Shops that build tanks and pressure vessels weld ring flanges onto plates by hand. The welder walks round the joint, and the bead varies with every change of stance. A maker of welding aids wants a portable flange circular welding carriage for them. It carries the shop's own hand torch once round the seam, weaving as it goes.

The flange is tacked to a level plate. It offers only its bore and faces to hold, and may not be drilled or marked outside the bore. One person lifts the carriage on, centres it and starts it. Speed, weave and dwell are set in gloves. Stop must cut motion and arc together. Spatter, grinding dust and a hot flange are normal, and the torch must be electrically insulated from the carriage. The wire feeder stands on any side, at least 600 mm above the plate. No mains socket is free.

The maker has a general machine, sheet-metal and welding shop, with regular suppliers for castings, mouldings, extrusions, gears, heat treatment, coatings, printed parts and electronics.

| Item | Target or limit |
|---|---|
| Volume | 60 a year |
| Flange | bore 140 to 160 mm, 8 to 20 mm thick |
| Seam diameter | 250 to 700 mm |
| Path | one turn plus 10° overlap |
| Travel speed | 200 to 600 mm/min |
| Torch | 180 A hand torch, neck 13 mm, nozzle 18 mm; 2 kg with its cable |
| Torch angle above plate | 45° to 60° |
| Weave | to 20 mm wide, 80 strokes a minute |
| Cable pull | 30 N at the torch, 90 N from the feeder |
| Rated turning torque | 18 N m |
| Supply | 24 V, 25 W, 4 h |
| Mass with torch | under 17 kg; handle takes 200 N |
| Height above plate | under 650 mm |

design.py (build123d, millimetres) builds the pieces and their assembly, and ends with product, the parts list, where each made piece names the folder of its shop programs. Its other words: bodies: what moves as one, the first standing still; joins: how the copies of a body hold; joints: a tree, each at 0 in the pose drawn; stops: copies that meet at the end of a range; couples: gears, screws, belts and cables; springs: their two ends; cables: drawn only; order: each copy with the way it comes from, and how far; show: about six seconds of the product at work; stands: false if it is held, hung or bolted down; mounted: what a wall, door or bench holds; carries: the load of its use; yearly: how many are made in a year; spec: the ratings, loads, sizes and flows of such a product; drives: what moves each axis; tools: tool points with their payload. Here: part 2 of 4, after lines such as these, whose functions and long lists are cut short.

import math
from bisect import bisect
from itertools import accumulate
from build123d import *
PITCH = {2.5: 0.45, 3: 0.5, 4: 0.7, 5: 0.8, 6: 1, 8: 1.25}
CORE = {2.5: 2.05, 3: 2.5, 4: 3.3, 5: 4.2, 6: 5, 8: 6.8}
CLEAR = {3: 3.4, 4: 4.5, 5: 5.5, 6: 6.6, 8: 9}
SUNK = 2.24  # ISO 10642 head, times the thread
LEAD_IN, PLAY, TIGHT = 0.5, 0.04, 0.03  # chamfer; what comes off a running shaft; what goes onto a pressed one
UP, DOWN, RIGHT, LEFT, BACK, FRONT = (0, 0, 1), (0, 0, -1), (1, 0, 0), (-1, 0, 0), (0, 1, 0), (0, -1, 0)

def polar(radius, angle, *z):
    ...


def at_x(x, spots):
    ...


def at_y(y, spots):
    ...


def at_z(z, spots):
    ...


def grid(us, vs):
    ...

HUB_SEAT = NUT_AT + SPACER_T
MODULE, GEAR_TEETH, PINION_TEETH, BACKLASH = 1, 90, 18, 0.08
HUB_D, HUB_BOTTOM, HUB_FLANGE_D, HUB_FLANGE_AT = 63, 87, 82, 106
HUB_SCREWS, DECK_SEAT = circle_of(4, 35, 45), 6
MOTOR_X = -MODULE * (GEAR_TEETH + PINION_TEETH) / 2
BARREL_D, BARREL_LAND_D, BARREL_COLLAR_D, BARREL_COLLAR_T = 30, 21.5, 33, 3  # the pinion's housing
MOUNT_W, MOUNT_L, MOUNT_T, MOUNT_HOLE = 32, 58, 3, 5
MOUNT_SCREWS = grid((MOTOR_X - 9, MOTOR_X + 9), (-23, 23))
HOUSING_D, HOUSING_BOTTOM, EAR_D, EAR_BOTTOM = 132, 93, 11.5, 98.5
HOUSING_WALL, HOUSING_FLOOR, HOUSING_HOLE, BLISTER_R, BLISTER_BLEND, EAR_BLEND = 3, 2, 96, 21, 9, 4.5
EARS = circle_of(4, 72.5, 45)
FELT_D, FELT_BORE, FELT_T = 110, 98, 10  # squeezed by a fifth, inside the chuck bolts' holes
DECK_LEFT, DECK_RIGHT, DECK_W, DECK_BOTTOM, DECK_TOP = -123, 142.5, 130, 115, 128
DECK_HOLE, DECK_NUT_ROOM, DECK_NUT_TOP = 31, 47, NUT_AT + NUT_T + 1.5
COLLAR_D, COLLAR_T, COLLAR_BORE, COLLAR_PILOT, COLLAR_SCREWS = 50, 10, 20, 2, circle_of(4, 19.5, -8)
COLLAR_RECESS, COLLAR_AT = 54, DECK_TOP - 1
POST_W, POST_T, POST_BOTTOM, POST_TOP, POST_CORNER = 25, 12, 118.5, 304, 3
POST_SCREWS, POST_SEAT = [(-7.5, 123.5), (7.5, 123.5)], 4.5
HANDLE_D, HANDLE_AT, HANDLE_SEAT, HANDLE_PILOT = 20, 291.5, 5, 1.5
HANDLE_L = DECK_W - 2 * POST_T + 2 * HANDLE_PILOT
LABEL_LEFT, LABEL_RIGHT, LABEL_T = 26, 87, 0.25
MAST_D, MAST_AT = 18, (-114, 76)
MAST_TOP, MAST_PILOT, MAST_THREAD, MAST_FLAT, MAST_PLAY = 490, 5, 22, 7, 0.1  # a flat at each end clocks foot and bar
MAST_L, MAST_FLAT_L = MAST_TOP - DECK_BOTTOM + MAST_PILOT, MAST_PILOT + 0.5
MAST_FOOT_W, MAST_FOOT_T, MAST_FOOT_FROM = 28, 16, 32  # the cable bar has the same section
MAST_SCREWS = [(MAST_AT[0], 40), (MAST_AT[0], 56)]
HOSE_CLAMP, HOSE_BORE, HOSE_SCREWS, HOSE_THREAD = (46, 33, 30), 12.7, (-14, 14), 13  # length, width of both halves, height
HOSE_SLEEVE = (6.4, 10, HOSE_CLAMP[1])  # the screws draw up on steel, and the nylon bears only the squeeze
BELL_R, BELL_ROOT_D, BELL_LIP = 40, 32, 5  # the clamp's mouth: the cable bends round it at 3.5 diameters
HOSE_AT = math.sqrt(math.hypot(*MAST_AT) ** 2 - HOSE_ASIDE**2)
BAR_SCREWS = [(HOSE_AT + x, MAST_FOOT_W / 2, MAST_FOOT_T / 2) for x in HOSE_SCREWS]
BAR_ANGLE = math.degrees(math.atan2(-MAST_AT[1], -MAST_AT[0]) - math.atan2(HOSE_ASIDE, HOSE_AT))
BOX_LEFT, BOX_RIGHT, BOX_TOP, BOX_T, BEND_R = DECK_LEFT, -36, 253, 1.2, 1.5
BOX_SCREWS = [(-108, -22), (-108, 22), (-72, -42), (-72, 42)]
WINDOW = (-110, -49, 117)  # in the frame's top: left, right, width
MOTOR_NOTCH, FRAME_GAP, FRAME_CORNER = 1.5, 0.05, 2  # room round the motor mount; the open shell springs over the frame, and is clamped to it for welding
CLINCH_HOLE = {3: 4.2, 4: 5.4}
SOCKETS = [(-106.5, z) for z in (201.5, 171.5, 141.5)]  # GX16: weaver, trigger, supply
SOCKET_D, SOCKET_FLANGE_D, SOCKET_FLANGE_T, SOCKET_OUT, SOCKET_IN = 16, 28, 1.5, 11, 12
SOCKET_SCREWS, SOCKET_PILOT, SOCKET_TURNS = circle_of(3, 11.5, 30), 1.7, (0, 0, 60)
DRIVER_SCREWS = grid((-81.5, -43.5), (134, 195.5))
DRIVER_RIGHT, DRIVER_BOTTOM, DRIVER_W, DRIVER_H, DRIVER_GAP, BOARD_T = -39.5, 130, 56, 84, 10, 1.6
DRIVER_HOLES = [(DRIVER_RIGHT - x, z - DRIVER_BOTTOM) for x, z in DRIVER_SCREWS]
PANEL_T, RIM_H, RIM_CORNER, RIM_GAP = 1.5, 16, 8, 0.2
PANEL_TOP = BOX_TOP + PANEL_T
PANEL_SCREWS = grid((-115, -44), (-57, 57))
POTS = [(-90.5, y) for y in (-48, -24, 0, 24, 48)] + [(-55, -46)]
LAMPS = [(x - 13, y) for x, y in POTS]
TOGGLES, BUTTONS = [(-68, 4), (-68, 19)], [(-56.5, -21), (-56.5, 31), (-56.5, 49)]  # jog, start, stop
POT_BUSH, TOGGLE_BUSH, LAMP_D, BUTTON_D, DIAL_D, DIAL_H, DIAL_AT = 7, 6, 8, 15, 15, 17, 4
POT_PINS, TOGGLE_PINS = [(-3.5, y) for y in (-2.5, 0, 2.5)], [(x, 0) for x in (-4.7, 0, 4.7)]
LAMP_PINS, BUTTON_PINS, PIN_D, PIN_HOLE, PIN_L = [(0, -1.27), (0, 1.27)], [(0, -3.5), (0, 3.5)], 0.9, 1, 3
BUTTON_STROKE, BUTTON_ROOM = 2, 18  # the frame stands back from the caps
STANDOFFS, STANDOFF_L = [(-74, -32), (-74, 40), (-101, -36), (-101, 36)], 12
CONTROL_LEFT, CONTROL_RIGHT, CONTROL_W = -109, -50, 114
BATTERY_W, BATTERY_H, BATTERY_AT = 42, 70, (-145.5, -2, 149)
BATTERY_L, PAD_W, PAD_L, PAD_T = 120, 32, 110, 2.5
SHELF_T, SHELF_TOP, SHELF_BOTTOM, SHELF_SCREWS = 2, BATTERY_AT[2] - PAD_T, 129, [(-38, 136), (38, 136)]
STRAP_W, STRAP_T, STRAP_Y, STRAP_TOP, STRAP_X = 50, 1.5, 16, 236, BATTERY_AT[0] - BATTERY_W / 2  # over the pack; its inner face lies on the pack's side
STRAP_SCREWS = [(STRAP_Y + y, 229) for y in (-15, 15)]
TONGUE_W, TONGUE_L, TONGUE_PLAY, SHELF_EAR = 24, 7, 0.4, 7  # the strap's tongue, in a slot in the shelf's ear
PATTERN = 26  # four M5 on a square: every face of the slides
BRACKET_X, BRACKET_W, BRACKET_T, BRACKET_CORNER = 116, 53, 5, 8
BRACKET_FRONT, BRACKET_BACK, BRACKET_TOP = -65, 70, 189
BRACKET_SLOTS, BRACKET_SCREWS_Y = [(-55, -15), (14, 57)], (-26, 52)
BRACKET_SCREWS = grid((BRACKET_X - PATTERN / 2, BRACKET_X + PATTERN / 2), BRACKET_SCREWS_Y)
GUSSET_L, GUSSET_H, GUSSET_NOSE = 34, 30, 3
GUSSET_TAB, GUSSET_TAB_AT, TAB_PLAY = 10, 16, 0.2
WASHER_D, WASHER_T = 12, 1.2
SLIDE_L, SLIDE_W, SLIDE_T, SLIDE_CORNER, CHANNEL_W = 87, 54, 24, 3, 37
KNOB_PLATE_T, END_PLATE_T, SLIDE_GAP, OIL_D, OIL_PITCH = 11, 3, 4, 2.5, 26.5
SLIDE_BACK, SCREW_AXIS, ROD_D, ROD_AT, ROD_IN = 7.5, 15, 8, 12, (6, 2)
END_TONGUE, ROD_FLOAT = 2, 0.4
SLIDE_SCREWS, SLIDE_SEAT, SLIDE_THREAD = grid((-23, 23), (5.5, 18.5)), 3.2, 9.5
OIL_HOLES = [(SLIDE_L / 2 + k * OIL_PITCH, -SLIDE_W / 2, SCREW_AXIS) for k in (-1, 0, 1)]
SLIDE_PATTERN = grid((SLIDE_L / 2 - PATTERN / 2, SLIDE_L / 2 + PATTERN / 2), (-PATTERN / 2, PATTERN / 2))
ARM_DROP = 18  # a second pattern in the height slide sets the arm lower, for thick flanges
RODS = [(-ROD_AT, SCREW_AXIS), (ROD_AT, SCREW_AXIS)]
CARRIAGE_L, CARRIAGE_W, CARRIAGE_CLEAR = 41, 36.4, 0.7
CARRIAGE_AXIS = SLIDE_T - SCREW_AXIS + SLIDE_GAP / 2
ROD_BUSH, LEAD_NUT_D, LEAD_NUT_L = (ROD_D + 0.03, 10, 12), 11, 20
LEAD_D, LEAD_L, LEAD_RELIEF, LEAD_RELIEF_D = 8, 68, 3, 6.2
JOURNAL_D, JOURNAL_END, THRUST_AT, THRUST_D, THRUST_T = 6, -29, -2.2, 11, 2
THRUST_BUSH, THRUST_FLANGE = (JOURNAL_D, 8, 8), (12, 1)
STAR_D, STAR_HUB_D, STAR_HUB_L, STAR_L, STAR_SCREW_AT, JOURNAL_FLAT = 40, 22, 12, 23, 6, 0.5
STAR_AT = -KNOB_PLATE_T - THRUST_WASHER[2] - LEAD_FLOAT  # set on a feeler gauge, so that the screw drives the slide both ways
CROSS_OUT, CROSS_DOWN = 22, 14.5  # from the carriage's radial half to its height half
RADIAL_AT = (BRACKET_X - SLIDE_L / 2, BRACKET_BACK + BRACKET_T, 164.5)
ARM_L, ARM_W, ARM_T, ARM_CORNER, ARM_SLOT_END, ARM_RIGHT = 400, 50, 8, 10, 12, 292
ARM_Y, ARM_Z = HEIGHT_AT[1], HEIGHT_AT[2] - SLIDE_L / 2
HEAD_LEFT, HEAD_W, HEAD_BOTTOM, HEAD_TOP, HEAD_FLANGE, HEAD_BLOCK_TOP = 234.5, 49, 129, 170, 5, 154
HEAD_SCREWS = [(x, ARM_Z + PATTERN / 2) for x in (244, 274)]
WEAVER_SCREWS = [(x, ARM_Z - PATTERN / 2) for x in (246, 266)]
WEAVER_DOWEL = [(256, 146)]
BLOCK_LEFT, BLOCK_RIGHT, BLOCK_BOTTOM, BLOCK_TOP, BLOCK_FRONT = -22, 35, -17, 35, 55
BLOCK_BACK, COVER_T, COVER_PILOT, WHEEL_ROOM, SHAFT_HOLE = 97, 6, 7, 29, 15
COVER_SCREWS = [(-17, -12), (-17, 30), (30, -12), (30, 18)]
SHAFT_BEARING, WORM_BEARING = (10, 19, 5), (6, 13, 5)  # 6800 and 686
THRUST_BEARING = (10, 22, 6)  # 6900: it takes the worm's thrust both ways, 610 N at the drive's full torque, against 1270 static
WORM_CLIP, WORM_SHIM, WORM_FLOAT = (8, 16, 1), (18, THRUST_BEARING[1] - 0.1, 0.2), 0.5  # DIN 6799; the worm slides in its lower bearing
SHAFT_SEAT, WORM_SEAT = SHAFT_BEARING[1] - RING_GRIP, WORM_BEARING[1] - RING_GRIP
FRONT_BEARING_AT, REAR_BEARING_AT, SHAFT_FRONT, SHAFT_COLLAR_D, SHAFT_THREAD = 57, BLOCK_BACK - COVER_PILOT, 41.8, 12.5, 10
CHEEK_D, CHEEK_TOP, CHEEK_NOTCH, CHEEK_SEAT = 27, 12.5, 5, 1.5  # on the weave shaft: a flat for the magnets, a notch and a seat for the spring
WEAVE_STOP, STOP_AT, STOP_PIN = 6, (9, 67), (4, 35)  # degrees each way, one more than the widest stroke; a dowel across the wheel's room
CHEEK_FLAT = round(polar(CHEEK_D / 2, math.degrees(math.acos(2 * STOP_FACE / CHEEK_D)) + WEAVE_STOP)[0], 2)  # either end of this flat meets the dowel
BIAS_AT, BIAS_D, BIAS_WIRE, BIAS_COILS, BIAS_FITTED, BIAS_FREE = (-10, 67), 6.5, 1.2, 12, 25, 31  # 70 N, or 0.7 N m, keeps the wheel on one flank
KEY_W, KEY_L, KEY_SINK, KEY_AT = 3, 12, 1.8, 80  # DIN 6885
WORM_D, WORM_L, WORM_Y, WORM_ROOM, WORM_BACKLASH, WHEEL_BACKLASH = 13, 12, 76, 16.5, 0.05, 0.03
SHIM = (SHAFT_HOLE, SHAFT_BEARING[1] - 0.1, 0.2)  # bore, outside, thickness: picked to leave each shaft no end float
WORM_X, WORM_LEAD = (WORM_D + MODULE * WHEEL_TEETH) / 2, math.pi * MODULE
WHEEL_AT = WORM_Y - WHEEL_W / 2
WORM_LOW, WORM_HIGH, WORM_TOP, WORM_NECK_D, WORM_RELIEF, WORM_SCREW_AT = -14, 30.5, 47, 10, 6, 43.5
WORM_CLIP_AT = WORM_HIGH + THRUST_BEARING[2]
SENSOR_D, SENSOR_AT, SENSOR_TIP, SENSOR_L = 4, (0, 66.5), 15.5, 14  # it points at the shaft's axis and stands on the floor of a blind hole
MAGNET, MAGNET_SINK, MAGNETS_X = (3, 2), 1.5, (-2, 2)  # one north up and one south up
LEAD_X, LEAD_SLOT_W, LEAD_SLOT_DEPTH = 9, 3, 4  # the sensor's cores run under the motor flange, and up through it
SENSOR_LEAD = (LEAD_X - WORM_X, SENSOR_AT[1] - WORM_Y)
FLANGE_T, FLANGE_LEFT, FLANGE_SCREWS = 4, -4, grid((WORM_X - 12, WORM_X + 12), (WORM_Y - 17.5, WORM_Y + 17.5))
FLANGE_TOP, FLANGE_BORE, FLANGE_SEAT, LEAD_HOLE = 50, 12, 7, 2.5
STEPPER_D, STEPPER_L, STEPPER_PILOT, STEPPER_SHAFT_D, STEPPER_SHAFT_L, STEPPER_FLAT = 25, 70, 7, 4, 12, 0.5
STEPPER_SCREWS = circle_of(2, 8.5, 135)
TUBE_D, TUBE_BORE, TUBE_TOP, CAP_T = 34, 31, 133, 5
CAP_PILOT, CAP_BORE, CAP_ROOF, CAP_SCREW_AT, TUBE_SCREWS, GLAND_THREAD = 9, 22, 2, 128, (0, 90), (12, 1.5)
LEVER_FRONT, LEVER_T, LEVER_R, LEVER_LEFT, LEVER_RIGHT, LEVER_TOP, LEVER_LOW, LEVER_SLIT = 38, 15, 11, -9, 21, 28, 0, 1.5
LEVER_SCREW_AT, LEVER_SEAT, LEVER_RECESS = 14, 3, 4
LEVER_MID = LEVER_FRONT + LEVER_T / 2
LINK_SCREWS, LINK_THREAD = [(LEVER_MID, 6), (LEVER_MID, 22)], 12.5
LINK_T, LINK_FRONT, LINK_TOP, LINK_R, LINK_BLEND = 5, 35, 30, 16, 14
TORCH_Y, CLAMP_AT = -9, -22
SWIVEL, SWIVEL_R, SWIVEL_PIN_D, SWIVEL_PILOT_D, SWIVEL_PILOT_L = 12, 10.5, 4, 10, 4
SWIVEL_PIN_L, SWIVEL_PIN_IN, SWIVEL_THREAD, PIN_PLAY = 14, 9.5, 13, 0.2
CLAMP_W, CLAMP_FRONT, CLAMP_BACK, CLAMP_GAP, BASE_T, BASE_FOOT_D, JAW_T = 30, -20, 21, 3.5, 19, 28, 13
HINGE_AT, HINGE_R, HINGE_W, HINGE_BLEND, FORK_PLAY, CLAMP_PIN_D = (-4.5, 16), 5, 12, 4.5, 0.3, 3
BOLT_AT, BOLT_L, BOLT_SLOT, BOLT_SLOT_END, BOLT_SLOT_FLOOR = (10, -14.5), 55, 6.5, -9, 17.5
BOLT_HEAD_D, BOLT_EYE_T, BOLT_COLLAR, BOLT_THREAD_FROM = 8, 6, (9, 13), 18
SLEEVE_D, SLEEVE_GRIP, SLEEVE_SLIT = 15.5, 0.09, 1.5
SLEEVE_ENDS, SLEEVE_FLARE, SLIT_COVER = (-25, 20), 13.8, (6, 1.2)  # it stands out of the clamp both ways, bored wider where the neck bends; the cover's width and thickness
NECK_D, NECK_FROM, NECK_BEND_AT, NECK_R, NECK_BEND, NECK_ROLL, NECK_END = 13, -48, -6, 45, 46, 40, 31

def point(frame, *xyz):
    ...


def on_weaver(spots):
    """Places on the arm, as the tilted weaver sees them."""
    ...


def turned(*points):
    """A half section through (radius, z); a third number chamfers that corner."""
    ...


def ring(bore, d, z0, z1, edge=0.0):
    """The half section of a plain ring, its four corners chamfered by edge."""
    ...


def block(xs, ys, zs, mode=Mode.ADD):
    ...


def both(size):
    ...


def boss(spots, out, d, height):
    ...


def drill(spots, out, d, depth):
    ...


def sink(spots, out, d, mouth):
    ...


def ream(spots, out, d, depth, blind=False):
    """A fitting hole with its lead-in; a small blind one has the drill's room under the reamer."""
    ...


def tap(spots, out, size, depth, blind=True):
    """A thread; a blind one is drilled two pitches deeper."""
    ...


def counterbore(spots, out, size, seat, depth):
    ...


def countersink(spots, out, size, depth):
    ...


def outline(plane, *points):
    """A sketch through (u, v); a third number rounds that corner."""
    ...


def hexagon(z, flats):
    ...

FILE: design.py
def make_drive_housing():
    height, reach = DECK_BOTTOM - HOUSING_BOTTOM, math.hypot(*EARS[0])
    corners = lambda: [e for e in part.edges(Select.NEW).filter_by(Axis.Z) if abs(e.center().Y) > 1]
    with BuildPart() as part:
        boss([(0, 0, HOUSING_BOTTOM)], UP, HOUSING_D, height)
        boss([(MOTOR_X, 0, HOUSING_BOTTOM)], UP, 2 * BLISTER_R, height)  # room for the pinion
        fillet(corners(), BLISTER_BLEND)
        with BuildSketch(Plane.XY.offset(EAR_BOTTOM)):
            with Locations(*[Rot(0, 0, math.degrees(math.atan2(y, x))) * Pos(reach - EAR_D / 2, 0) for x, y in EARS]):
                SlotCenterToCenter(EAR_D, EAR_D)
        extrude(amount=DECK_BOTTOM - EAR_BOTTOM)
        fillet(corners(), EAR_BLEND)
        with BuildSketch(Plane.XY.offset(HOUSING_BOTTOM + HOUSING_FLOOR)):
            Circle(HOUSING_D / 2 - HOUSING_WALL)
            with Locations((MOTOR_X, 0)):
                Circle(BLISTER_R - HOUSING_WALL)
        extrude(amount=DECK_BOTTOM - HOUSING_BOTTOM, mode=Mode.SUBTRACT)
        drill([(0, 0, HOUSING_BOTTOM)], DOWN, HOUSING_HOLE, HOUSING_FLOOR)
        drill(at_z(DECK_BOTTOM, EARS), UP, CLEAR[6], DECK_BOTTOM - EAR_BOTTOM)
    return part.part


def make_felt_ring():
    with BuildPart() as part:
        revolve(ring(FELT_BORE, FELT_D, 0, FELT_T), Axis.Z)
    return part.part


# ================================================================ platform, handle, mast
def make_platform():
    thickness, axis = DECK_TOP - DECK_BOTTOM, [(0, 0, DECK_BOTTOM)]
    with BuildPart() as part:
        block((DECK_LEFT, DECK_RIGHT), both(DECK_W), (DECK_BOTTOM, DECK_TOP))
        for side, out in ((-1, FRONT), (1, BACK)):
            block(both(POST_W), (side * DECK_W / 2, side * (DECK_W / 2 - POST_T)), (DECK_BOTTOM, DECK_TOP), Mode.SUBTRACT)
            tap(at_y(side * (DECK_W / 2 - POST_T), POST_SCREWS), out, 4, 10)
        ream(axis, DOWN, HUB_D, HUB_SEAT - DECK_BOTTOM)
        drill(axis, DOWN, DECK_NUT_ROOM, DECK_NUT_TOP - DECK_BOTTOM)
        drill([(0, 0, DECK_TOP)], UP, DECK_HOLE, thickness)
        drill([(0, 0, DECK_TOP)], UP, COLLAR_RECESS, DECK_TOP - COLLAR_AT)
        drill([(MOTOR_X, 0, DECK_TOP)], UP, BARREL_COLLAR_D + 0.4, BARREL_COLLAR_T)
        drill([(MOTOR_X, 0, DECK_TOP)], UP, BARREL_D, thickness)  # sets the mesh of the pinion
        counterbore(at_z(DECK_TOP, HUB_SCREWS + EARS), UP, 6, DECK_SEAT, thickness)
        tap(at_z(DECK_TOP, COLLAR_SCREWS), UP, 3, thickness, blind=False)
        tap(at_z(DECK_TOP, BRACKET_SCREWS + MAST_SCREWS), UP, 5, thickness, blind=False)
        tap(at_z(DECK_TOP, MOUNT_SCREWS), UP, 4, thickness, blind=False)
        drill(at_z(DECK_TOP, BOX_SCREWS), UP, CLEAR[4], thickness)
    return part.part


def make_collar():
    pilot = (DECK_HOLE - 0.4) / 2
    with BuildPart() as part:
        revolve(turned((COLLAR_BORE / 2, -COLLAR_PILOT), (pilot, -COLLAR_PILOT, LEAD_IN), (pilot, 0), (COLLAR_D / 2, 0, LEAD_IN), (COLLAR_D / 2, COLLAR_T, LEAD_IN),
                       (COLLAR_BORE / 2, COLLAR_T, LEAD_IN)), Axis.Z)
        counterbore(at_z(COLLAR_T, COLLAR_SCREWS), UP, 3, 3, COLLAR_T)
    return part.part


def make_upright():
    half = (POST_W - 0.1) / 2
    with BuildPart() as part:
        extrude(outline(Plane.XZ, (-half, POST_BOTTOM), (half, POST_BOTTOM), (half, POST_TOP), (-half, POST_TOP)), POST_T, dir=BACK)
        chamfer(part.edges().filter_by(Axis.Y).group_by(Axis.Z)[-1], POST_CORNER)
        counterbore(at_y(0, POST_SCREWS), FRONT, 4, POST_SEAT, POST_T)
        counterbore([(0, 0, HANDLE_AT)], FRONT, 5, HANDLE_SEAT, POST_T)
        drill([(0, POST_T, HANDLE_AT)], BACK, HANDLE_D + 0.2, HANDLE_PILOT)
    return part.part


def make_grip():
    with BuildPart() as part:
        revolve(turned((0, 0), (HANDLE_D / 2, 0, LEAD_IN), (HANDLE_D / 2, HANDLE_L, LEAD_IN), (0, HANDLE_L)), Axis.Z)
        tap([(0, 0, 0)], DOWN, 5, 13)
        tap([(0, 0, HANDLE_L)], UP, 5, 13)
    return part.part


def make_label():
    with BuildPart() as part:
        block((LABEL_LEFT, LABEL_RIGHT), both(DECK_W - 1), (0, LABEL_T))
    return part.part


def mast_seat(turn):
    """The mast's end, with its flat."""
    with BuildSketch() as sketch:
        Circle(MAST_D / 2 + MAST_PLAY)
        with Locations(Rot(0, 0, turn) * Pos(MAST_FLAT + MAST_PLAY, 0)):
            Rectangle(MAST_D, MAST_D, align=(Align.MIN, Align.CENTER), mode=Mode.SUBTRACT)
        fillet(sketch.edges().filter_by(GeomType.LINE).vertices(), 2)
    return sketch.sketch


def make_mast_foot():
    half, end = MAST_FOOT_W / 2, MAST_FOOT_FROM - MAST_AT[1]
    with BuildPart() as part:
        extrude(outline(Plane.XY, (-half, end, 3), (half, end, 3), (half, half, 8), (-half, half, 8)), MAST_FOOT_T, dir=DOWN)
        extrude(mast_seat(BAR_ANGLE), MAST_PILOT, dir=DOWN, mode=Mode.SUBTRACT)
        drill([(0, 0, 0)], UP, CLEAR[8], MAST_FOOT_T)
        drill([(0, y - MAST_AT[1], 0) for x, y in MAST_SCREWS], UP, CLEAR[5], MAST_FOOT_T)
    return part.part


def make_mast():
    with BuildPart() as part:
        Cylinder(MAST_D / 2, MAST_L)
        for z, out in zip(both(MAST_L), (DOWN, UP)):
            block((MAST_FLAT, MAST_D), both(MAST_D), (z, z - out[2] * MAST_FLAT_L), Mode.SUBTRACT)
            tap([(0, 0, z)], out, 8, MAST_THREAD)
    return part.part


def make_cable_bar():
    """It holds the torch cable's clamp over the rotation axis, where the feeder's drag has no lever on the drive."""
    half, end = MAST_FOOT_W / 2, HOSE_AT + HOSE_CLAMP[0] / 2
    with BuildPart() as part:
        extrude(outline(Plane.XY, (-half, -half, 8), (end, -half, 3), (end, half), (-half, half, 8)), MAST_FOOT_T, dir=UP)
        extrude(mast_seat(0), MAST_PILOT, dir=UP, mode=Mode.SUBTRACT)
        drill([(0, 0, 0)], DOWN, CLEAR[8], MAST_FOOT_T)
        tap(BAR_SCREWS, BACK, 6, HOSE_THREAD)
    return part.part


def make_cable_clamp():
    """One of two like halves. The cable leaves upward through a bell mouth, which turns under it whichever way the feeder stands."""
    (length, width, height), bore, root = HOSE_CLAMP, HOSE_BORE / 2, BELL_ROOT_D / 2
    neck, rim, top = height / 2, bore + BELL_R, height / 2 + BELL_R
    with BuildPart() as part:
        block(both(length), (0, width / 2), both(height))
        with BuildSketch(Plane.XZ):
            with BuildLine():
                under = rim - root
                Polyline((bore, neck), (root, neck), (root, top - BELL_LIP - under))
                RadiusArc((root, top - BELL_LIP - under), (rim, top - BELL_LIP), under)
                RadiusArc((rim, top - BELL_LIP), (rim, top), -BELL_LIP / 2)
                RadiusArc((rim, top), (bore, neck), -BELL_R)
            make_face()
        revolve(axis=Axis.Z, revolution_arc=180)
        drill([(0, 0, neck)], UP, HOSE_BORE, height)
        sink([(0, 0, -neck)], DOWN, HOSE_BORE, HOSE_BORE + 4)
        drill([(x, 0, 0) for x in HOSE_SCREWS], FRONT, HOSE_SLEEVE[1] + 0.3, width / 2)
    return part.part


# ================================================================ control box
def socket_screws():
    return [tuple(point(Pos(*spot) * Rot(0, 0, turn), *screw)[:2]) for spot, turn in zip(SOCKETS, SOCKET_TURNS) for screw in SOCKET_SCREWS]


def make_box_shell():
    outer, inner, wall = DECK_W / 2, DECK_W / 2 - BOX_T, BOX_RIGHT - BOX_T
    with BuildPart() as part:
        extrude(outline(Plane.XY.offset(DECK_TOP), (BOX_LEFT, -outer), (BOX_RIGHT, -outer, BEND_R + BOX_T), (BOX_RIGHT, outer, BEND_R + BOX_T), (BOX_LEFT, outer),
                        (BOX_LEFT, inner), (wall, inner, BEND_R), (wall, -inner, BEND_R), (BOX_LEFT, -inner)), BOX_TOP - DECK_TOP, dir=UP)
        drill(at_y(-outer, SOCKETS), FRONT, SOCKET_D + 0.6, BOX_T)
        drill(at_y(-outer, socket_screws()), FRONT, SOCKET_PILOT, BOX_T)
        drill(at_y(-outer, DRIVER_SCREWS), FRONT, CLEAR[3], BOX_T)
    return part.part


def make_box_frame():
    """Left wall, floor and top frame in one strip, welded into the shell."""
    half, end, wall = DECK_W / 2 - BOX_T - FRAME_GAP, BOX_RIGHT - BOX_T - FRAME_GAP, BOX_LEFT + BOX_T
    floor, ceiling = DECK_TOP + BOX_T, BOX_TOP - BOX_T
    with BuildPart() as part:
        extrude(outline(Plane.XZ, (end, DECK_TOP), (end, floor), (wall, floor, BEND_R), (wall, ceiling, BEND_R), (end, ceiling), (end, BOX_TOP),
                        (BOX_LEFT, BOX_TOP, BEND_R + BOX_T), (BOX_LEFT, DECK_TOP, BEND_R + BOX_T)), half, both=True)
        chamfer(part.edges().filter_by(Axis.Z).group_by(Axis.X)[-1], FRAME_CORNER)
        block(WINDOW[:2], both(WINDOW[2]), (ceiling, BOX_TOP), Mode.SUBTRACT)
        drill(at_z(BOX_TOP, BUTTONS), UP, BUTTON_ROOM, BOX_T)
        block((MOTOR_X - MOUNT_W / 2 - MOTOR_NOTCH, end), both(MOUNT_L + 2 * MOTOR_NOTCH), (DECK_TOP, floor), Mode.SUBTRACT)
        drill(at_z(DECK_TOP, BOX_SCREWS), DOWN, CLINCH_HOLE[4], BOX_T)
        drill(at_z(BOX_TOP, PANEL_SCREWS), UP, CLINCH_HOLE[3], BOX_T)
        drill(at_x(BOX_LEFT, SHELF_SCREWS + STRAP_SCREWS), LEFT, CLINCH_HOLE[4], BOX_T)
    return part.part


def panel_holes():
    return [(POTS, POT_BUSH + 0.8), (TOGGLES, TOGGLE_BUSH + 0.8), (LAMPS, LAMP_D + 0.8), (BUTTONS, BUTTON_D + 1), (PANEL_SCREWS, CLEAR[3]), (STANDOFFS, CLINCH_HOLE[3])]


def make_panel():
    """The rim is folded up on three sides."""
    outer, inner, left, top = DECK_W / 2 + PANEL_T, DECK_W / 2, BOX_LEFT - PANEL_T, BOX_TOP + RIM_H
    bend, flat = BEND_R + PANEL_T, BOX_LEFT + BEND_R
    with BuildPart() as part:
        extrude(outline(Plane.YZ.offset(flat), (-outer, top), (-outer, BOX_TOP, bend), (outer, BOX_TOP, bend), (outer, top), (inner, top), (inner, PANEL_TOP, BEND_R),
                        (-inner, PANEL_TOP, BEND_R), (-inner, top)), BOX_RIGHT - flat, dir=RIGHT)
        fillet(part.edges().filter_by(Axis.Y).group_by(Axis.Z)[-1].group_by(Axis.X)[-1], RIM_CORNER)
        extrude(outline(Plane.XZ, (left, top), (left, BOX_TOP, bend), (flat + bend, BOX_TOP), (flat + bend, PANEL_TOP), (BOX_LEFT, PANEL_TOP, BEND_R), (BOX_LEFT, top)), inner - BEND_R, both=True)
        block((left, BOX_LEFT), both(DECK_W - 2 * RIM_GAP), (BOX_TOP + bend, top))
        for side in (-1, 1):
            block((left, flat), (side * inner, side * outer), (BOX_TOP + bend, top))
        for spots, d in panel_holes():
            drill(at_z(PANEL_TOP, spots), UP, d, PANEL_T)
    return part.part


def make_battery_shelf():
    under, outside, ear = SHELF_TOP - SHELF_T, BOX_LEFT - SHELF_T, STRAP_X - SHELF_EAR
    near, far = (STRAP_Y + v for v in both(STRAP_W))
    with BuildPart() as part:
        extrude(outline(Plane.XZ.offset(-BATTERY_AT[1]), (STRAP_X, SHELF_TOP), (STRAP_X, under), (outside, under, SHELF_T), (outside, SHELF_BOTTOM), (BOX_LEFT, SHELF_BOTTOM),
                        (BOX_LEFT, SHELF_TOP, 2 * SHELF_T)), BATTERY_L / 2, both=True)
        extrude(outline(Plane.XY.offset(under), (STRAP_X, near), (STRAP_X, far), (ear, far, 4), (ear, near, 4)), SHELF_T, dir=UP)
        block((STRAP_X - STRAP_T - TONGUE_PLAY, STRAP_X + TONGUE_PLAY), [STRAP_Y + v for v in both(TONGUE_W + 2 * TONGUE_PLAY)], (under, SHELF_TOP), Mode.SUBTRACT)
        drill(at_x(BOX_LEFT, SHELF_SCREWS), RIGHT, CLEAR[4] + 0.5, SHELF_T)
    return part.part


def make_battery_strap():
    """Hooked into the shelf and screwed to the box, it keeps the pack down on its tape, so that the tape can't peel."""
    roof, outer, tab, shoulder = BATTERY_AT[2] + BATTERY_H, STRAP_X - STRAP_T, BOX_LEFT - STRAP_T, SHELF_TOP + 1
    near, far = (STRAP_Y + v for v in both(TONGUE_W))
    with BuildPart() as part:
        extrude(outline(Plane.XZ.offset(-STRAP_Y), (STRAP_X, shoulder), (STRAP_X, roof, BEND_R), (BOX_LEFT, roof, BEND_R + STRAP_T), (BOX_LEFT, STRAP_TOP), (tab, STRAP_TOP),
                        (tab, roof + STRAP_T, BEND_R), (outer, roof + STRAP_T, BEND_R + STRAP_T), (outer, shoulder)), STRAP_W / 2, both=True)
        fillet(part.edges().filter_by(Axis.X).group_by(Axis.Z)[-1], 4)
        extrude(outline(Plane.YZ.offset(outer), (near, shoulder), (near, SHELF_TOP - TONGUE_L, 3), (far, SHELF_TOP - TONGUE_L, 3), (far, shoulder)), STRAP_T, dir=RIGHT)
        drill(at_x(BOX_LEFT, STRAP_SCREWS), RIGHT, CLEAR[4] + 0.5, STRAP_T)
    return part.part


def make_driver_board():
    with BuildPart() as part:
        block((0, DRIVER_W), (0, DRIVER_H), (0, BOARD_T))
        drill(at_z(0, DRIVER_HOLES), DOWN, 3.2, BOARD_T)
    return part.part


def make_control_board():
    with BuildPart() as part:
        block((CONTROL_LEFT, CONTROL_RIGHT), both(CONTROL_W), (0, BOARD_T))
        drill(at_z(0, STANDOFFS), DOWN, 3.2, BOARD_T)
        for spots, pins in ((POTS, POT_PINS), (TOGGLES, TOGGLE_PINS), (LAMPS, LAMP_PINS), (BUTTONS, BUTTON_PINS)):
            drill([(x + u, y + v, 0) for x, y in spots for u, v in pins], DOWN, PIN_HOLE, BOARD_T)
    return part.part


# ================================================================ bracket, slides, arm
def make_bracket_foot():
    half = BRACKET_W / 2
    with BuildPart() as part:
        extrude(outline(Plane.XY, (-half, BRACKET_FRONT, BRACKET_CORNER), (half, BRACKET_FRONT, BRACKET_CORNER), (half, BRACKET_BACK), (-half, BRACKET_BACK)), BRACKET_T, dir=UP)
        with BuildSketch():
            for y0, y1 in BRACKET_SLOTS:
                with Locations(*[(x, (y0 + y1) / 2) for x in both(PATTERN)]):
                    SlotCenterToCenter(y1 - y0, CLEAR[5], rotation=90)
            with Locations((0, BRACKET_BACK - GUSSET_TAB_AT)):
                Rectangle(BRACKET_T + TAB_PLAY, GUSSET_TAB + TAB_PLAY)
        extrude(amount=BRACKET_T, mode=Mode.SUBTRACT)
    return part.part


def make_bracket_upright():
    half, height, middle = BRACKET_W / 2, BRACKET_TOP - DECK_TOP, RADIAL_AT[2] - DECK_TOP
    with BuildPart() as part:
        extrude(outline(Plane.XY, (-half, 0), (half, 0), (half, height, BRACKET_CORNER), (-half, height, BRACKET_CORNER)), BRACKET_T, dir=UP)
        drill([(x, middle + y, 0) for x, y in grid(both(PATTERN), both(PATTERN))], DOWN, CLEAR[5], BRACKET_T)
        block(both(BRACKET_T + TAB_PLAY), [BRACKET_T + GUSSET_TAB_AT + v for v in both(GUSSET_TAB + TAB_PLAY)], (0, BRACKET_T), Mode.SUBTRACT)
    return part.part


def make_bracket_rib():
    tab = [GUSSET_TAB_AT + v for v in both(GUSSET_TAB)]
    with BuildPart() as part:
        extrude(outline(Plane.XY, (GUSSET_NOSE, 0), (GUSSET_L, 0), (GUSSET_L, GUSSET_NOSE), (GUSSET_NOSE, GUSSET_H), (0, GUSSET_H), (0, GUSSET_NOSE)), BRACKET_T, dir=UP)
        block(tab, (0.5 - BRACKET_T, 0), (0, BRACKET_T))
        block((0.5 - BRACKET_T, 0), tab, (0, BRACKET_T))
    return part.part


def slide_section(x):
    half = SLIDE_W / 2
    return outline(Plane.YZ.offset(x), *[(y, z, SLIDE_CORNER) for y, z in ((-half, 0), (half, 0), (half, SLIDE_T), (-half, SLIDE_T))])


def make_slide_body():
    with BuildPart() as part:
        extrude(slide_section(0), SLIDE_L, dir=RIGHT)
        block((0, SLIDE_L), both(CHANNEL_W), (SLIDE_BACK, SLIDE_T), Mode.SUBTRACT)
        tap(at_z(0, SLIDE_PATTERN), DOWN, 5, SLIDE_BACK, blind=False)
        tap(at_x(0, SLIDE_SCREWS), LEFT, 3, SLIDE_THREAD)
        tap(at_x(SLIDE_L, SLIDE_SCREWS), RIGHT, 3, SLIDE_THREAD)
        drill(OIL_HOLES, FRONT, OIL_D, SLIDE_W / 2)
    return part.part


def make_height_slide_body():
    with BuildPart() as part:
        add(make_slide_body())
        tap([(x + ARM_DROP, y, 0) for x, y in SLIDE_PATTERN], DOWN, 5, SLIDE_BACK, blind=False)
    return part.part


def make_knob_plate():
    with BuildPart() as part:
        extrude(slide_section(0), KNOB_PLATE_T, dir=LEFT)
        drill([(0, 0, SCREW_AXIS)], RIGHT, THRUST_FLANGE[0] + 0.5, THRUST_FLANGE[1] - THRUST_AT)
        ream([(THRUST_AT - THRUST_FLANGE[1], 0, SCREW_AXIS)], RIGHT, THRUST_BUSH[1], KNOB_PLATE_T)
        ream(at_x(0, RODS), RIGHT, ROD_D, ROD_IN[0] + ROD_FLOAT)
        counterbore(at_x(-KNOB_PLATE_T, SLIDE_SCREWS), LEFT, 3, SLIDE_SEAT, KNOB_PLATE_T)
    return part.part

def make_end_plate():
    """Its tongue goes into the channel, and seats the rods."""
    with BuildPart() as part:
        extrude(slide_section(0), END_PLATE_T, dir=RIGHT)
        block((-END_TONGUE, 0), both(CHANNEL_W - 0.4), (SLIDE_BACK + 0.2, SLIDE_T))
        ream(at_x(-END_TONGUE, RODS), LEFT, ROD_D, END_TONGUE + ROD_IN[1])
        countersink(at_x(END_PLATE_T, SLIDE_SCREWS), RIGHT, 3, END_PLATE_T)
    return part.part


def make_cross_carriage():
    """One block for both slides: the lower half runs along x, the upper along y."""
    high, waist = SLIDE_GAP / 2 + SLIDE_T - SLIDE_BACK - CARRIAGE_CLEAR, SLIDE_GAP / 2 - 0.2
    with BuildPart() as part:
        block((-CARRIAGE_L / 2, CROSS_OUT + CARRIAGE_W / 2), (-CARRIAGE_W / 2, CROSS_DOWN + CARRIAGE_L / 2), (-waist, waist))
        block(both(CARRIAGE_L), both(CARRIAGE_W), (-high, 0))
        with Locations((CROSS_OUT, CROSS_DOWN)):
            block(both(CARRIAGE_W), both(CARRIAGE_L), (0, high))
        for spot, out in ((lambda across: (-CARRIAGE_L / 2, across, -CARRIAGE_AXIS), LEFT), (lambda across: (CROSS_OUT + across, CROSS_DOWN - CARRIAGE_L / 2, CARRIAGE_AXIS), FRONT)):
            ream([spot(-ROD_AT), spot(ROD_AT)], out, ROD_BUSH[1], CARRIAGE_L)
            drill([spot(0)], out, CLEAR[LEAD_D], CARRIAGE_L)
            ream([spot(0)], out, LEAD_NUT_D, LEAD_NUT_L)
    return part.part


def make_lead_screw():
    journal, collar, relief, flat = (JOURNAL_D - PLAY) / 2, THRUST_AT + THRUST_T, LEAD_RELIEF_D / 2, STAR_AT - STAR_SCREW_AT
    with BuildPart() as part:
        revolve(turned((0, JOURNAL_END), (journal, JOURNAL_END, LEAD_IN), (journal, THRUST_AT), (THRUST_D / 2, THRUST_AT), (THRUST_D / 2, collar), (relief, collar),
                       (relief, collar + LEAD_RELIEF), (LEAD_D / 2, collar + LEAD_RELIEF), (LEAD_D / 2, LEAD_L, 0.8), (0, LEAD_L)), Axis.Z)
        block((JOURNAL_D / 2 - JOURNAL_FLAT, journal), both(JOURNAL_D), (flat - 3, flat + 3), Mode.SUBTRACT)
    return part.part


def make_lead_nut():
    with BuildPart() as part:
        revolve(turned((LEAD_D / 2, 0), ((LEAD_NUT_D - PLAY) / 2, 0), ((LEAD_NUT_D - PLAY) / 2, LEAD_NUT_L, LEAD_IN), (LEAD_D / 2, LEAD_NUT_L)), Axis.Z)
    return part.part


def make_arm():
    with BuildPart() as part:
        with BuildSketch():
            RectangleRounded(ARM_L, ARM_W, ARM_CORNER)
            with Locations(*[(0, y) for y in both(PATTERN)]):
                SlotCenterToCenter(ARM_L - 2 * ARM_SLOT_END, CLEAR[5], mode=Mode.SUBTRACT)
        extrude(amount=ARM_T)
    return part.part


def make_head_bracket():
    front, right = BLOCK_BACK + COVER_T, HEAD_LEFT + HEAD_W
    with BuildPart() as part:
        extrude(outline(Plane.XZ.offset(-ARM_Y), *[(x, z, 3) for x, z in ((HEAD_LEFT, HEAD_BOTTOM), (right, HEAD_BOTTOM), (right, HEAD_TOP), (HEAD_LEFT, HEAD_TOP))]), ARM_Y - front, dir=FRONT)
        block((HEAD_LEFT, right), (front, ARM_Y - HEAD_FLANGE), (HEAD_BLOCK_TOP, HEAD_TOP), Mode.SUBTRACT)
        countersink(at_y(ARM_Y - HEAD_FLANGE, HEAD_SCREWS), FRONT, 5, HEAD_FLANGE)
        drill(at_y(front, WEAVER_SCREWS), FRONT, CLEAR[5], ARM_Y - front)
        ream(at_y(front, WEAVER_DOWEL), FRONT, 4, 6.5, blind=True)
    return part.part


# ================================================================ weaver
def make_weaver_housing():
    """The gear room is packed with grease, and topped up through the spring's hole."""
    back, top = [(0, BLOCK_BACK, 0)], [(WORM_X, WORM_Y, BLOCK_TOP)]
    with BuildPart() as part:
        block((BLOCK_LEFT, BLOCK_RIGHT), (BLOCK_FRONT, BLOCK_BACK), (BLOCK_BOTTOM, BLOCK_TOP))
        ream(back, BACK, WHEEL_ROOM, BLOCK_BACK - FRONT_BEARING_AT - SHAFT_BEARING[2])
        ream([(0, FRONT_BEARING_AT + SHAFT_BEARING[2], 0)], BACK, SHAFT_SEAT, SHAFT_BEARING[2])
        drill(back, BACK, SHAFT_HOLE, BLOCK_BACK - BLOCK_FRONT)
        ream(top, UP, THRUST_BEARING[1], BLOCK_TOP - WORM_HIGH)
        drill(top, UP, WORM_ROOM, BLOCK_TOP - WORM_LOW - WORM_BEARING[2])
        drill(top, UP, WORM_SEAT, BLOCK_TOP - WORM_LOW)
        drill(top, UP, WORM_NECK_D, BLOCK_TOP - WORM_LOW + 0.5)
        drill([(*SENSOR_AT, BLOCK_TOP)], UP, SENSOR_D + 0.1, BLOCK_TOP - SENSOR_TIP)
        with BuildSketch(Plane.XY.offset(BLOCK_TOP)):
            with Locations(((SENSOR_AT[0] + LEAD_X) / 2, SENSOR_AT[1])):
                SlotCenterToCenter(LEAD_X - SENSOR_AT[0], LEAD_SLOT_W)
        extrude(amount=-LEAD_SLOT_DEPTH, mode=Mode.SUBTRACT)
        ream([(*STOP_AT, BLOCK_BOTTOM)], DOWN, *STOP_PIN, blind=True)
        drill([(*BIAS_AT, BLOCK_TOP)], UP, CORE[8], BLOCK_TOP)
        tap([(*BIAS_AT, BLOCK_TOP)], UP, 8, BLOCK_TOP - BIAS_FITTED + 2 * PITCH[8])
        tap(at_z(BLOCK_TOP, FLANGE_SCREWS), UP, 3, 7)
        tap(at_y(BLOCK_BACK, COVER_SCREWS), BACK, 3, 8)
        tap(at_y(BLOCK_BACK, on_weaver(WEAVER_SCREWS)), BACK, 5, 12.5)
    return part.part


def make_weaver_cover():
    outside, pilot = BLOCK_BACK + COVER_T, [(0, REAR_BEARING_AT, 0)]
    with BuildPart() as part:
        block((BLOCK_LEFT, BLOCK_RIGHT), (BLOCK_BACK, outside), (BLOCK_BOTTOM, BLOCK_TOP))
        boss(pilot, BACK, WHEEL_ROOM - PLAY, COVER_PILOT)
        ream(pilot, FRONT, SHAFT_SEAT, SHAFT_BEARING[2] + SHIM[2])
        drill(pilot, FRONT, SHAFT_HOLE, SHAFT_BEARING[2] + 1)
        countersink(at_y(outside, COVER_SCREWS), BACK, 3, COVER_T)
        drill(at_y(outside, on_weaver(WEAVER_SCREWS)), BACK, CLEAR[5], COVER_T)
        ream(at_y(outside, on_weaver(WEAVER_DOWEL)), BACK, 4, COVER_T)
    return part.part


def make_motor_flange():
    face, axis = BLOCK_TOP + FLANGE_T, [(0, 0, BLOCK_TOP)]
    with BuildPart() as part:
        block((FLANGE_LEFT - WORM_X, BLOCK_RIGHT - WORM_X), (BLOCK_FRONT - WORM_Y, BLOCK_BACK - WORM_Y), (BLOCK_TOP, face))
        boss([(0, 0, face)], UP, TUBE_BORE - 0.1, FLANGE_TOP - face)
        ream(axis, DOWN, THRUST_BEARING[1], WORM_CLIP_AT + WORM_SHIM[2] - BLOCK_TOP)
        drill(axis, DOWN, WORM_SHIM[0], WORM_CLIP_AT + WORM_CLIP[2] + 0.7 - BLOCK_TOP)
        drill(axis, DOWN, FLANGE_BORE, WORM_TOP + 0.5 - BLOCK_TOP)
        drill(axis, DOWN, STEPPER_PILOT + 0.1, FLANGE_TOP - BLOCK_TOP)
        counterbore(at_z(BLOCK_TOP, STEPPER_SCREWS), DOWN, 3, FLANGE_SEAT, FLANGE_TOP - BLOCK_TOP)
        drill([(x - WORM_X, y - WORM_Y, face) for x, y in FLANGE_SCREWS], UP, CLEAR[3], FLANGE_T)
        drill([(*SENSOR_LEAD, FLANGE_TOP)], UP, LEAD_HOLE, FLANGE_TOP - BLOCK_TOP)
        for angle in TUBE_SCREWS:  # the key reaches the worm's set screw through the first of these
            tap([polar(TUBE_BORE / 2, angle, WORM_SCREW_AT)], polar(1, angle, 0), 3, TUBE_BORE / 2, blind=False)
    return part.part


def make_motor_tube():
    with BuildPart() as part:
        revolve(ring(TUBE_BORE, TUBE_D, BLOCK_TOP + FLANGE_T, TUBE_TOP), Axis.Z)
        for angle in TUBE_SCREWS:
            drill([polar(TUBE_D / 2, angle, z) for z in (WORM_SCREW_AT, CAP_SCREW_AT)], polar(1, angle, 0), CLEAR[3], TUBE_D / 2)
    return part.part


def make_tube_cap():
    pilot, low, top, gland = (TUBE_BORE - 0.1) / 2, TUBE_TOP - CAP_PILOT, TUBE_TOP + CAP_T, GLAND_THREAD[0] / 2
    with BuildPart() as part:
        revolve(turned((CAP_BORE / 2, low), (pilot, low, LEAD_IN), (pilot, TUBE_TOP), (TUBE_D / 2, TUBE_TOP), (TUBE_D / 2, top, 1), (gland, top),
                       (gland, TUBE_TOP - CAP_ROOF), (CAP_BORE / 2, TUBE_TOP - CAP_ROOF)), Axis.Z)
        for angle in TUBE_SCREWS:
            tap([polar(TUBE_BORE / 2, angle, CAP_SCREW_AT)], polar(1, angle, 0), 3, TUBE_BORE / 2, blind=False)
    return part.part


def worm_groove():
    """Half widths of the groove at the root and just outside the tip."""
    root, tip, slope = WORM_D / 2 - 1.25 * MODULE, WORM_D / 2 + MODULE + 0.2, math.tan(math.radians(20))
    return [(r, (WORM_LEAD / 2 + WORM_BACKLASH) / 2 + (r - WORM_D / 2) * slope) for r in (root, tip)]


def make_worm():
    """Single start, right hand, module 1."""
    tip, neck, journal, collar = WORM_D / 2 + MODULE, WORM_NECK_D / 2, THRUST_BEARING[0] / 2, SHAFT_COLLAR_D / 2
    foot = WORM_LOW + WORM_BEARING[2] + WORM_FLOAT
    (root, narrow), (outside, wide) = worm_groove()
    with BuildPart() as part:
        revolve(turned((0, WORM_LOW), (WORM_BEARING[0] / 2, WORM_LOW, LEAD_IN), (WORM_BEARING[0] / 2, foot), (neck, foot), (neck, -WORM_L / 2),
                       (tip, -WORM_L / 2, 1), (tip, WORM_L / 2), (neck, WORM_L / 2), (neck, WORM_L / 2 + WORM_RELIEF), (collar, WORM_L / 2 + WORM_RELIEF), (collar, WORM_HIGH),
                       (journal, WORM_HIGH), (journal, WORM_TOP, LEAD_IN), (0, WORM_TOP)), Axis.Z)
        groove = Face(Wire.make_polygon([(root, 0, -narrow), (outside, 0, -wide), (outside, 0, wide), (root, 0, narrow)]))
        turn = Solid.sweep(groove, Wire([Edge.make_helix(WORM_LEAD, WORM_LEAD, WORM_D / 2)]), is_frenet=True)
        for k in range(-3, 3):
            add(Pos(0, 0, (k - 0.5) * WORM_LEAD) * turn, mode=Mode.SUBTRACT)
        revolve(ring(WORM_CLIP[0], 2 * tip, WORM_CLIP_AT, WORM_CLIP_AT + WORM_CLIP[2] + 0.05), Axis.Z, mode=Mode.SUBTRACT)
        ream([(0, 0, WORM_TOP)], UP, STEPPER_SHAFT_D, STEPPER_SHAFT_L - 2, blind=True)
        tap([(journal, 0, WORM_SCREW_AT)], RIGHT, 3, journal, blind=False)
    return part.part


def make_weave_shaft():
    seat, collar, end = SHAFT_BEARING[0] / 2, FRONT_BEARING_AT + SHAFT_BEARING[2], REAR_BEARING_AT + SHAFT_BEARING[2]
    hub, cheek, between = SHAFT_COLLAR_D / 2, CHEEK_D / 2, (collar, WHEEL_AT)
    with BuildPart() as part:
        revolve(turned((0, SHAFT_FRONT), (seat, SHAFT_FRONT, LEAD_IN), (seat, collar), (hub, collar), (hub, collar + 0.5), (cheek, collar + 0.5), (cheek, WHEEL_AT - 0.5), (hub, WHEEL_AT - 0.5),
                       (hub, WHEEL_AT), (seat, WHEEL_AT), (seat, end, LEAD_IN), (0, end)), Axis.Z)
        tap([(0, 0, SHAFT_FRONT)], DOWN, 5, SHAFT_THREAD)
        with BuildSketch(Plane.YZ.offset(seat - KEY_SINK)):
            with Locations((0, KEY_AT)):
                SlotOverall(KEY_L, KEY_W, rotation=90)
        extrude(amount=KEY_W, mode=Mode.SUBTRACT)
        block((CHEEK_FLAT, cheek), both(CHEEK_D), between, Mode.SUBTRACT)
        block(both(CHEEK_D), (-cheek, -CHEEK_TOP), between, Mode.SUBTRACT)
        drill([(x, -CHEEK_TOP, SENSOR_AT[1]) for x in MAGNETS_X], FRONT, MAGNET[0] + 0.1, MAGNET_SINK)
        block((-cheek, -CHEEK_NOTCH), (-cheek, -CHEEK_SEAT), between, Mode.SUBTRACT)
        with BuildSketch(Plane.XZ):
            with Locations((BIAS_AT[0] - BIAS_D / 2, BIAS_AT[1])):
                SlotCenterToCenter(BIAS_D, BIAS_D + 0.5)
        extrude(amount=CHEEK_SEAT, dir=FRONT, mode=Mode.SUBTRACT)
    return part.part


def make_bias_spring():
    with BuildPart() as part:
        revolve(ring(BIAS_D - 2 * BIAS_WIRE, BIAS_D, 0, BIAS_FITTED), Axis.Z)
    return part.part


# ================================================================ lever, link and torch clamp
def make_lever():
    """A slit clamp holds the torch's work angle. Slack, it swings freely between spacer and end washer; with 4 kN in its screw it holds 16 N m, twice the drive's torque."""
    with BuildPart() as part:
        with BuildSketch(Plane.XZ.offset(-LEVER_FRONT)):
            Circle(LEVER_R)
            Polygon((LEVER_LEFT, 0), polar(LEVER_R, -math.degrees(math.acos(LEVER_R / LEVER_RIGHT))), (LEVER_RIGHT, LEVER_LOW), (LEVER_RIGHT, LEVER_TOP), (LEVER_LEFT, LEVER_TOP), align=None)
        extrude(amount=LEVER_T, dir=BACK)
        fillet(part.edges().filter_by(Axis.Y).sort_by_distance((LEVER_LEFT, LEVER_MID, LEVER_R / 2))[0], 6)
        ream([(0, LEVER_FRONT + LEVER_T, 0)], BACK, SHAFT_BEARING[0], LEVER_T)
        drill([(0, LEVER_FRONT, 0)], FRONT, WASHER_D + 0.5, LEVER_RECESS)
        block(both(LEVER_SLIT), (LEVER_FRONT, LEVER_FRONT + LEVER_T), (0, LEVER_TOP), Mode.SUBTRACT)
        counterbore([(LEVER_LEFT, LEVER_MID, LEVER_SCREW_AT)], LEFT, 5, LEVER_SEAT, -LEVER_LEFT)
        tap([(LEVER_SLIT / 2, LEVER_MID, LEVER_SCREW_AT)], LEFT, 5, 13)
        tap(at_x(LEVER_RIGHT, LINK_SCREWS), RIGHT, 5, LINK_THREAD)
    return part.part


def make_link():
    back, knee = LEVER_FRONT + LEVER_T, CLAMP_AT + LINK_R
    with BuildPart() as part:
        extrude(outline(Plane.YZ, (back, LINK_TOP, 4), (LINK_FRONT, LINK_TOP, 4), (LINK_FRONT, knee, LINK_BLEND), (TORCH_Y, knee), (TORCH_Y, CLAMP_AT - LINK_R),
                        (LINK_FRONT / 2, CLAMP_AT - LINK_R, 2 * LINK_BLEND), (back, knee, 2 * LINK_BLEND)), LINK_T, dir=RIGHT)
        boss([(0, TORCH_Y, CLAMP_AT)], RIGHT, 2 * LINK_R, LINK_T)
        ream([(0, TORCH_Y, CLAMP_AT)], LEFT, SWIVEL_PILOT_D, LINK_T)
        drill(at_x(0, LINK_SCREWS), LEFT, CLEAR[5], LINK_T)
        with BuildSketch(Plane.YZ):
            with BuildLine() as track:
                CenterArc((TORCH_Y, CLAMP_AT), SWIVEL_R, 90 - SWIVEL + 1, 2 * SWIVEL - 2)
            SlotArc(track.edge(), SWIVEL_PIN_D + 0.4)
        extrude(amount=LINK_T, dir=RIGHT, mode=Mode.SUBTRACT)
    return part.part


def make_clamp_base():
    (x, y), low = HINGE_AT, Plane.XY.offset(-CLAMP_W / 2)
    with BuildPart() as part:
        extrude(outline(low, (BASE_T, CLAMP_FRONT), (CLAMP_GAP, CLAMP_FRONT), (CLAMP_GAP, CLAMP_BACK), (BASE_T, CLAMP_BACK, HINGE_R)), CLAMP_W, dir=UP)
        block((x, CLAMP_GAP), (y - HINGE_R, y + HINGE_R), both(HINGE_W))
        fillet(part.edges().filter_by(Axis.Z).sort_by_distance((CLAMP_GAP, y - HINGE_R, 0))[0], HINGE_BLEND)
        drill([(0, 0, CLAMP_W / 2)], UP, SLEEVE_D, CLAMP_W)
        boss([(x, y, -HINGE_W / 2)], UP, 2 * HINGE_R, HINGE_W)
        boss([(BASE_T, -3, 0)], RIGHT, BASE_FOOT_D, LEVER_RIGHT - BASE_T)
        boss([(LEVER_RIGHT, 0, 0)], RIGHT, SWIVEL_PILOT_D - PLAY, SWIVEL_PILOT_L)
        with BuildSketch(Plane.XZ.offset(-CLAMP_FRONT)):
            SlotOverall(2 * BOLT_SLOT_FLOOR, BOLT_SLOT)
        extrude(amount=BOLT_SLOT_END - CLAMP_FRONT, dir=BACK, mode=Mode.SUBTRACT)
        drill(at_z(CLAMP_W / 2, [HINGE_AT, BOLT_AT]), UP, CLAMP_PIN_D, CLAMP_W)
        tap([(LEVER_RIGHT + SWIVEL_PILOT_L, 0, 0)], RIGHT, 6, SWIVEL_THREAD)
        ream([(LEVER_RIGHT, 0, SWIVEL_R)], RIGHT, SWIVEL_PIN_D, SWIVEL_PIN_IN, blind=True)
    return part.part


def make_clamp_jaw():
    (x, y), low = HINGE_AT, Plane.XY.offset(-CLAMP_W / 2)
    with BuildPart() as part:
        extrude(outline(low, (-JAW_T, CLAMP_FRONT), (-CLAMP_GAP, CLAMP_FRONT), (-CLAMP_GAP, y), (x, y + HINGE_R), (-JAW_T, y + HINGE_R, HINGE_R + 2)), CLAMP_W, dir=UP)
        boss([(x, y, -CLAMP_W / 2)], UP, 2 * HINGE_R, CLAMP_W)
        fillet(part.edges().filter_by(Axis.Z).sort_by_distance((-CLAMP_GAP, y - HINGE_R, 0))[0], HINGE_BLEND)
        drill([(0, 0, CLAMP_W / 2)], UP, SLEEVE_D, CLAMP_W)
        block((-JAW_T, HINGE_R), (y - HINGE_R - 1, y + HINGE_R), both(HINGE_W + FORK_PLAY), Mode.SUBTRACT)
        block((-JAW_T, 0), (CLAMP_FRONT, BOLT_AT[1] + BOLT_SLOT / 2), both(BOLT_SLOT), Mode.SUBTRACT)
        drill([(x, y, CLAMP_W / 2)], UP, CLAMP_PIN_D + PIN_PLAY, CLAMP_W)
    return part.part


def make_swing_bolt():
    """Its eye is at the origin."""
    head, (flats, collar) = BOLT_HEAD_D / 2, BOLT_COLLAR
    with BuildPart() as part:
        revolve(turned((0, -head), (head, -head, 1), (head, collar, LEAD_IN), (3, collar), (3, BOLT_L, 0.6), (0, BOLT_L)), Axis.Z)
        for side in (-1, 1):
            block((side * BOLT_EYE_T / 2, side * head), both(BOLT_HEAD_D), (-head, flats), Mode.SUBTRACT)
        drill([(head, 0, 0)], RIGHT, CLAMP_PIN_D + PIN_PLAY, BOLT_HEAD_D)
    return part.part


def make_insulating_sleeve():
    """Slit, so that it springs onto the neck and passes the clamp's whole force on to it."""
    bore, (low, high) = (NECK_D - SLEEVE_GRIP) / 2, SLEEVE_ENDS
    with BuildPart() as part:
        revolve(turned((bore, low, 0.3), (SLEEVE_D / 2, low, 0.3), (SLEEVE_D / 2, high, 0.3), (SLEEVE_FLARE / 2, high), (SLEEVE_FLARE / 2, CLAMP_W / 2), (bore, CLAMP_W / 2)), Axis.Z)
        block(both(SLEEVE_SLIT), (-SLEEVE_D, 0), SLEEVE_ENDS, Mode.SUBTRACT)
    return part.part


def make_slit_cover():
    """A strip of tube over the sleeve's slit, in the clamp's gap."""
    width, thickness = SLIT_COVER
    with BuildPart() as part:
        revolve(ring(SLEEVE_D, SLEEVE_D + 2 * thickness, *SLEEVE_ENDS), Axis.Z)
        block(both(width), (-SLEEVE_D, 0), SLEEVE_ENDS, Mode.INTERSECT)
    return part.part


# ================================================================ bought parts
CAP_HEAD = {3: (5.5, 2.5), 4: (7, 3), 5: (8.5, 4), 6: (10, 5), 8: (13, 6)}  # ISO 4762: head, key
BUTTON_HEAD = {3: (5.7, 1.65, 2), 4: (7.6, 2.2, 2.5), 5: (9.5, 2.75, 3), 6: (10.5, 3.3, 4)}  # ISO 7380: head, height, key
PAN_HEAD = {2.2: (4.2, 1.8), 3: (5.6, 2.4)}


def shank(d, length):
    return (0, -length), (d / 2, -length, 0.12 * d), (d / 2, 0)


def make_cap_screw(d, length):
    head, key = CAP_HEAD[d]
    with BuildPart() as part:
        revolve(turned(*shank(d, length), (head / 2, 0), (head / 2, d, 0.1 * d), (0, d)), Axis.Z)
        extrude(hexagon(d, key), -0.55 * d, mode=Mode.SUBTRACT)
    return part.part


def domed(d, length, head, height, crown):
    with BuildSketch(Plane.XZ) as sketch:
        with BuildLine():
            Polyline((crown / 2, height), (0, height), (0, -length), (0.38 * d, -length), (d / 2, 0.12 * d - length), (d / 2, 0), (head / 2, 0), (head / 2, 0.2 * height))
            RadiusArc((head / 2, 0.2 * height), (crown / 2, height), -head / 2)
        make_face()
    return sketch.sketch


def make_button_screw(d, length):
    head, height, key = BUTTON_HEAD[d]
    with BuildPart() as part:
        revolve(domed(d, length, head, height, 1.3 * key), Axis.Z)
        extrude(hexagon(height, key), -0.6 * height, mode=Mode.SUBTRACT)
    return part.part


def make_pan_screw(d, length):
    head, height = PAN_HEAD[d]
    with BuildPart() as part:
        revolve(domed(d, length, head, height, 0.6 * head), Axis.Z)
        for xs, ys in ((both(d), both(d / 5)), (both(d / 5), both(d))):
            block(xs, ys, (0.45 * height, height), Mode.SUBTRACT)
    return part.part


def make_sunk_screw(d, length):
    with BuildPart() as part:
        revolve(turned(*shank(d, length)[:2], (d / 2, (1 - SUNK) * d / 2), (SUNK * d / 2, 0), (0, 0)), Axis.Z)
        extrude(hexagon(0, BUTTON_HEAD[d][2]), -0.44 * d, mode=Mode.SUBTRACT)
    return part.part


def make_set_screw(d, length):
    with BuildPart() as part:
        revolve(turned(*shank(d, length), (0, 0)), Axis.Z)
        extrude(hexagon(0, d / 2), -0.39 * length, mode=Mode.SUBTRACT)
    return part.part


def make_nut(d, flats, height):
    with BuildPart() as part:
        extrude(hexagon(0, flats), height)
        drill([(0, 0, 0)], DOWN, d, height)
    return part.part


def make_dome_nut():
    with BuildPart() as part:
        revolve(outline(Plane.XZ, (0, 4.8), (4.75, 4.8), (4.75, 12, 4.5), (0, 12)), Axis.Z)
        extrude(hexagon(0, 10), 4.8)
        drill([(0, 0, 0)], DOWN, 6, 7.2)
    return part.part


def make_ring(bore, d, length):
    with BuildPart() as part:
        revolve(ring(bore, d, 0, length), Axis.Z)
    return part.part


def make_pin(d, length):
    with BuildPart() as part:
        revolve(turned((0, 0), (d / 2, 0, 0.1 * d), (d / 2, length, 0.1 * d), (0, length)), Axis.Z)
    return part.part


def make_bush(bore, d, length, flange=None):
    with BuildPart() as part:
        revolve(turned((bore / 2, 0), (d / 2, 0), (d / 2, length, 0.3), (bore / 2, length)), Axis.Z)
        if flange:
            revolve(ring(bore, flange[0], 0, flange[1]), Axis.Z)
    return part.part


def make_clinch_nut(d, body, height):
    with BuildPart() as part:
        revolve(turned((d / 2, -0.9), (CLINCH_HOLE[d] / 2, -0.9), (CLINCH_HOLE[d] / 2, 0), (body / 2, 0), (body / 2, height), (d / 2, height)), Axis.Z)
    return part.part


def ball_track(bore, d, width, gap=0.0):
    with BuildSketch(Plane.XZ) as sketch:
        with Locations(((bore + d) / 4, width / 2)):
            Circle(0.14 * (d - bore) - gap)
    return sketch.sketch


def make_inner_ring(bore, d, width):
    with BuildPart() as part:
        revolve(ring(bore, bore + 0.32 * (d - bore), 0, width, 0.3), Axis.Z)
        revolve(ball_track(bore, d, width), Axis.Z, mode=Mode.SUBTRACT)
    return part.part


def make_outer_ring(bore, d, width):
    seal, race = (bore + 0.32 * (d - bore)) / 2 + 0.1, (d - 0.32 * (d - bore)) / 2
    with BuildPart() as part:
        revolve(turned((seal, 0.3), (race, 0.3), (race, 0), (d / 2, 0, 0.3), (d / 2, width, 0.3), (race, width), (race, width - 0.3), (seal, width - 0.3)), Axis.Z)
        revolve(ball_track(bore, d, width, 0.1), Axis.Z)
    return part.part
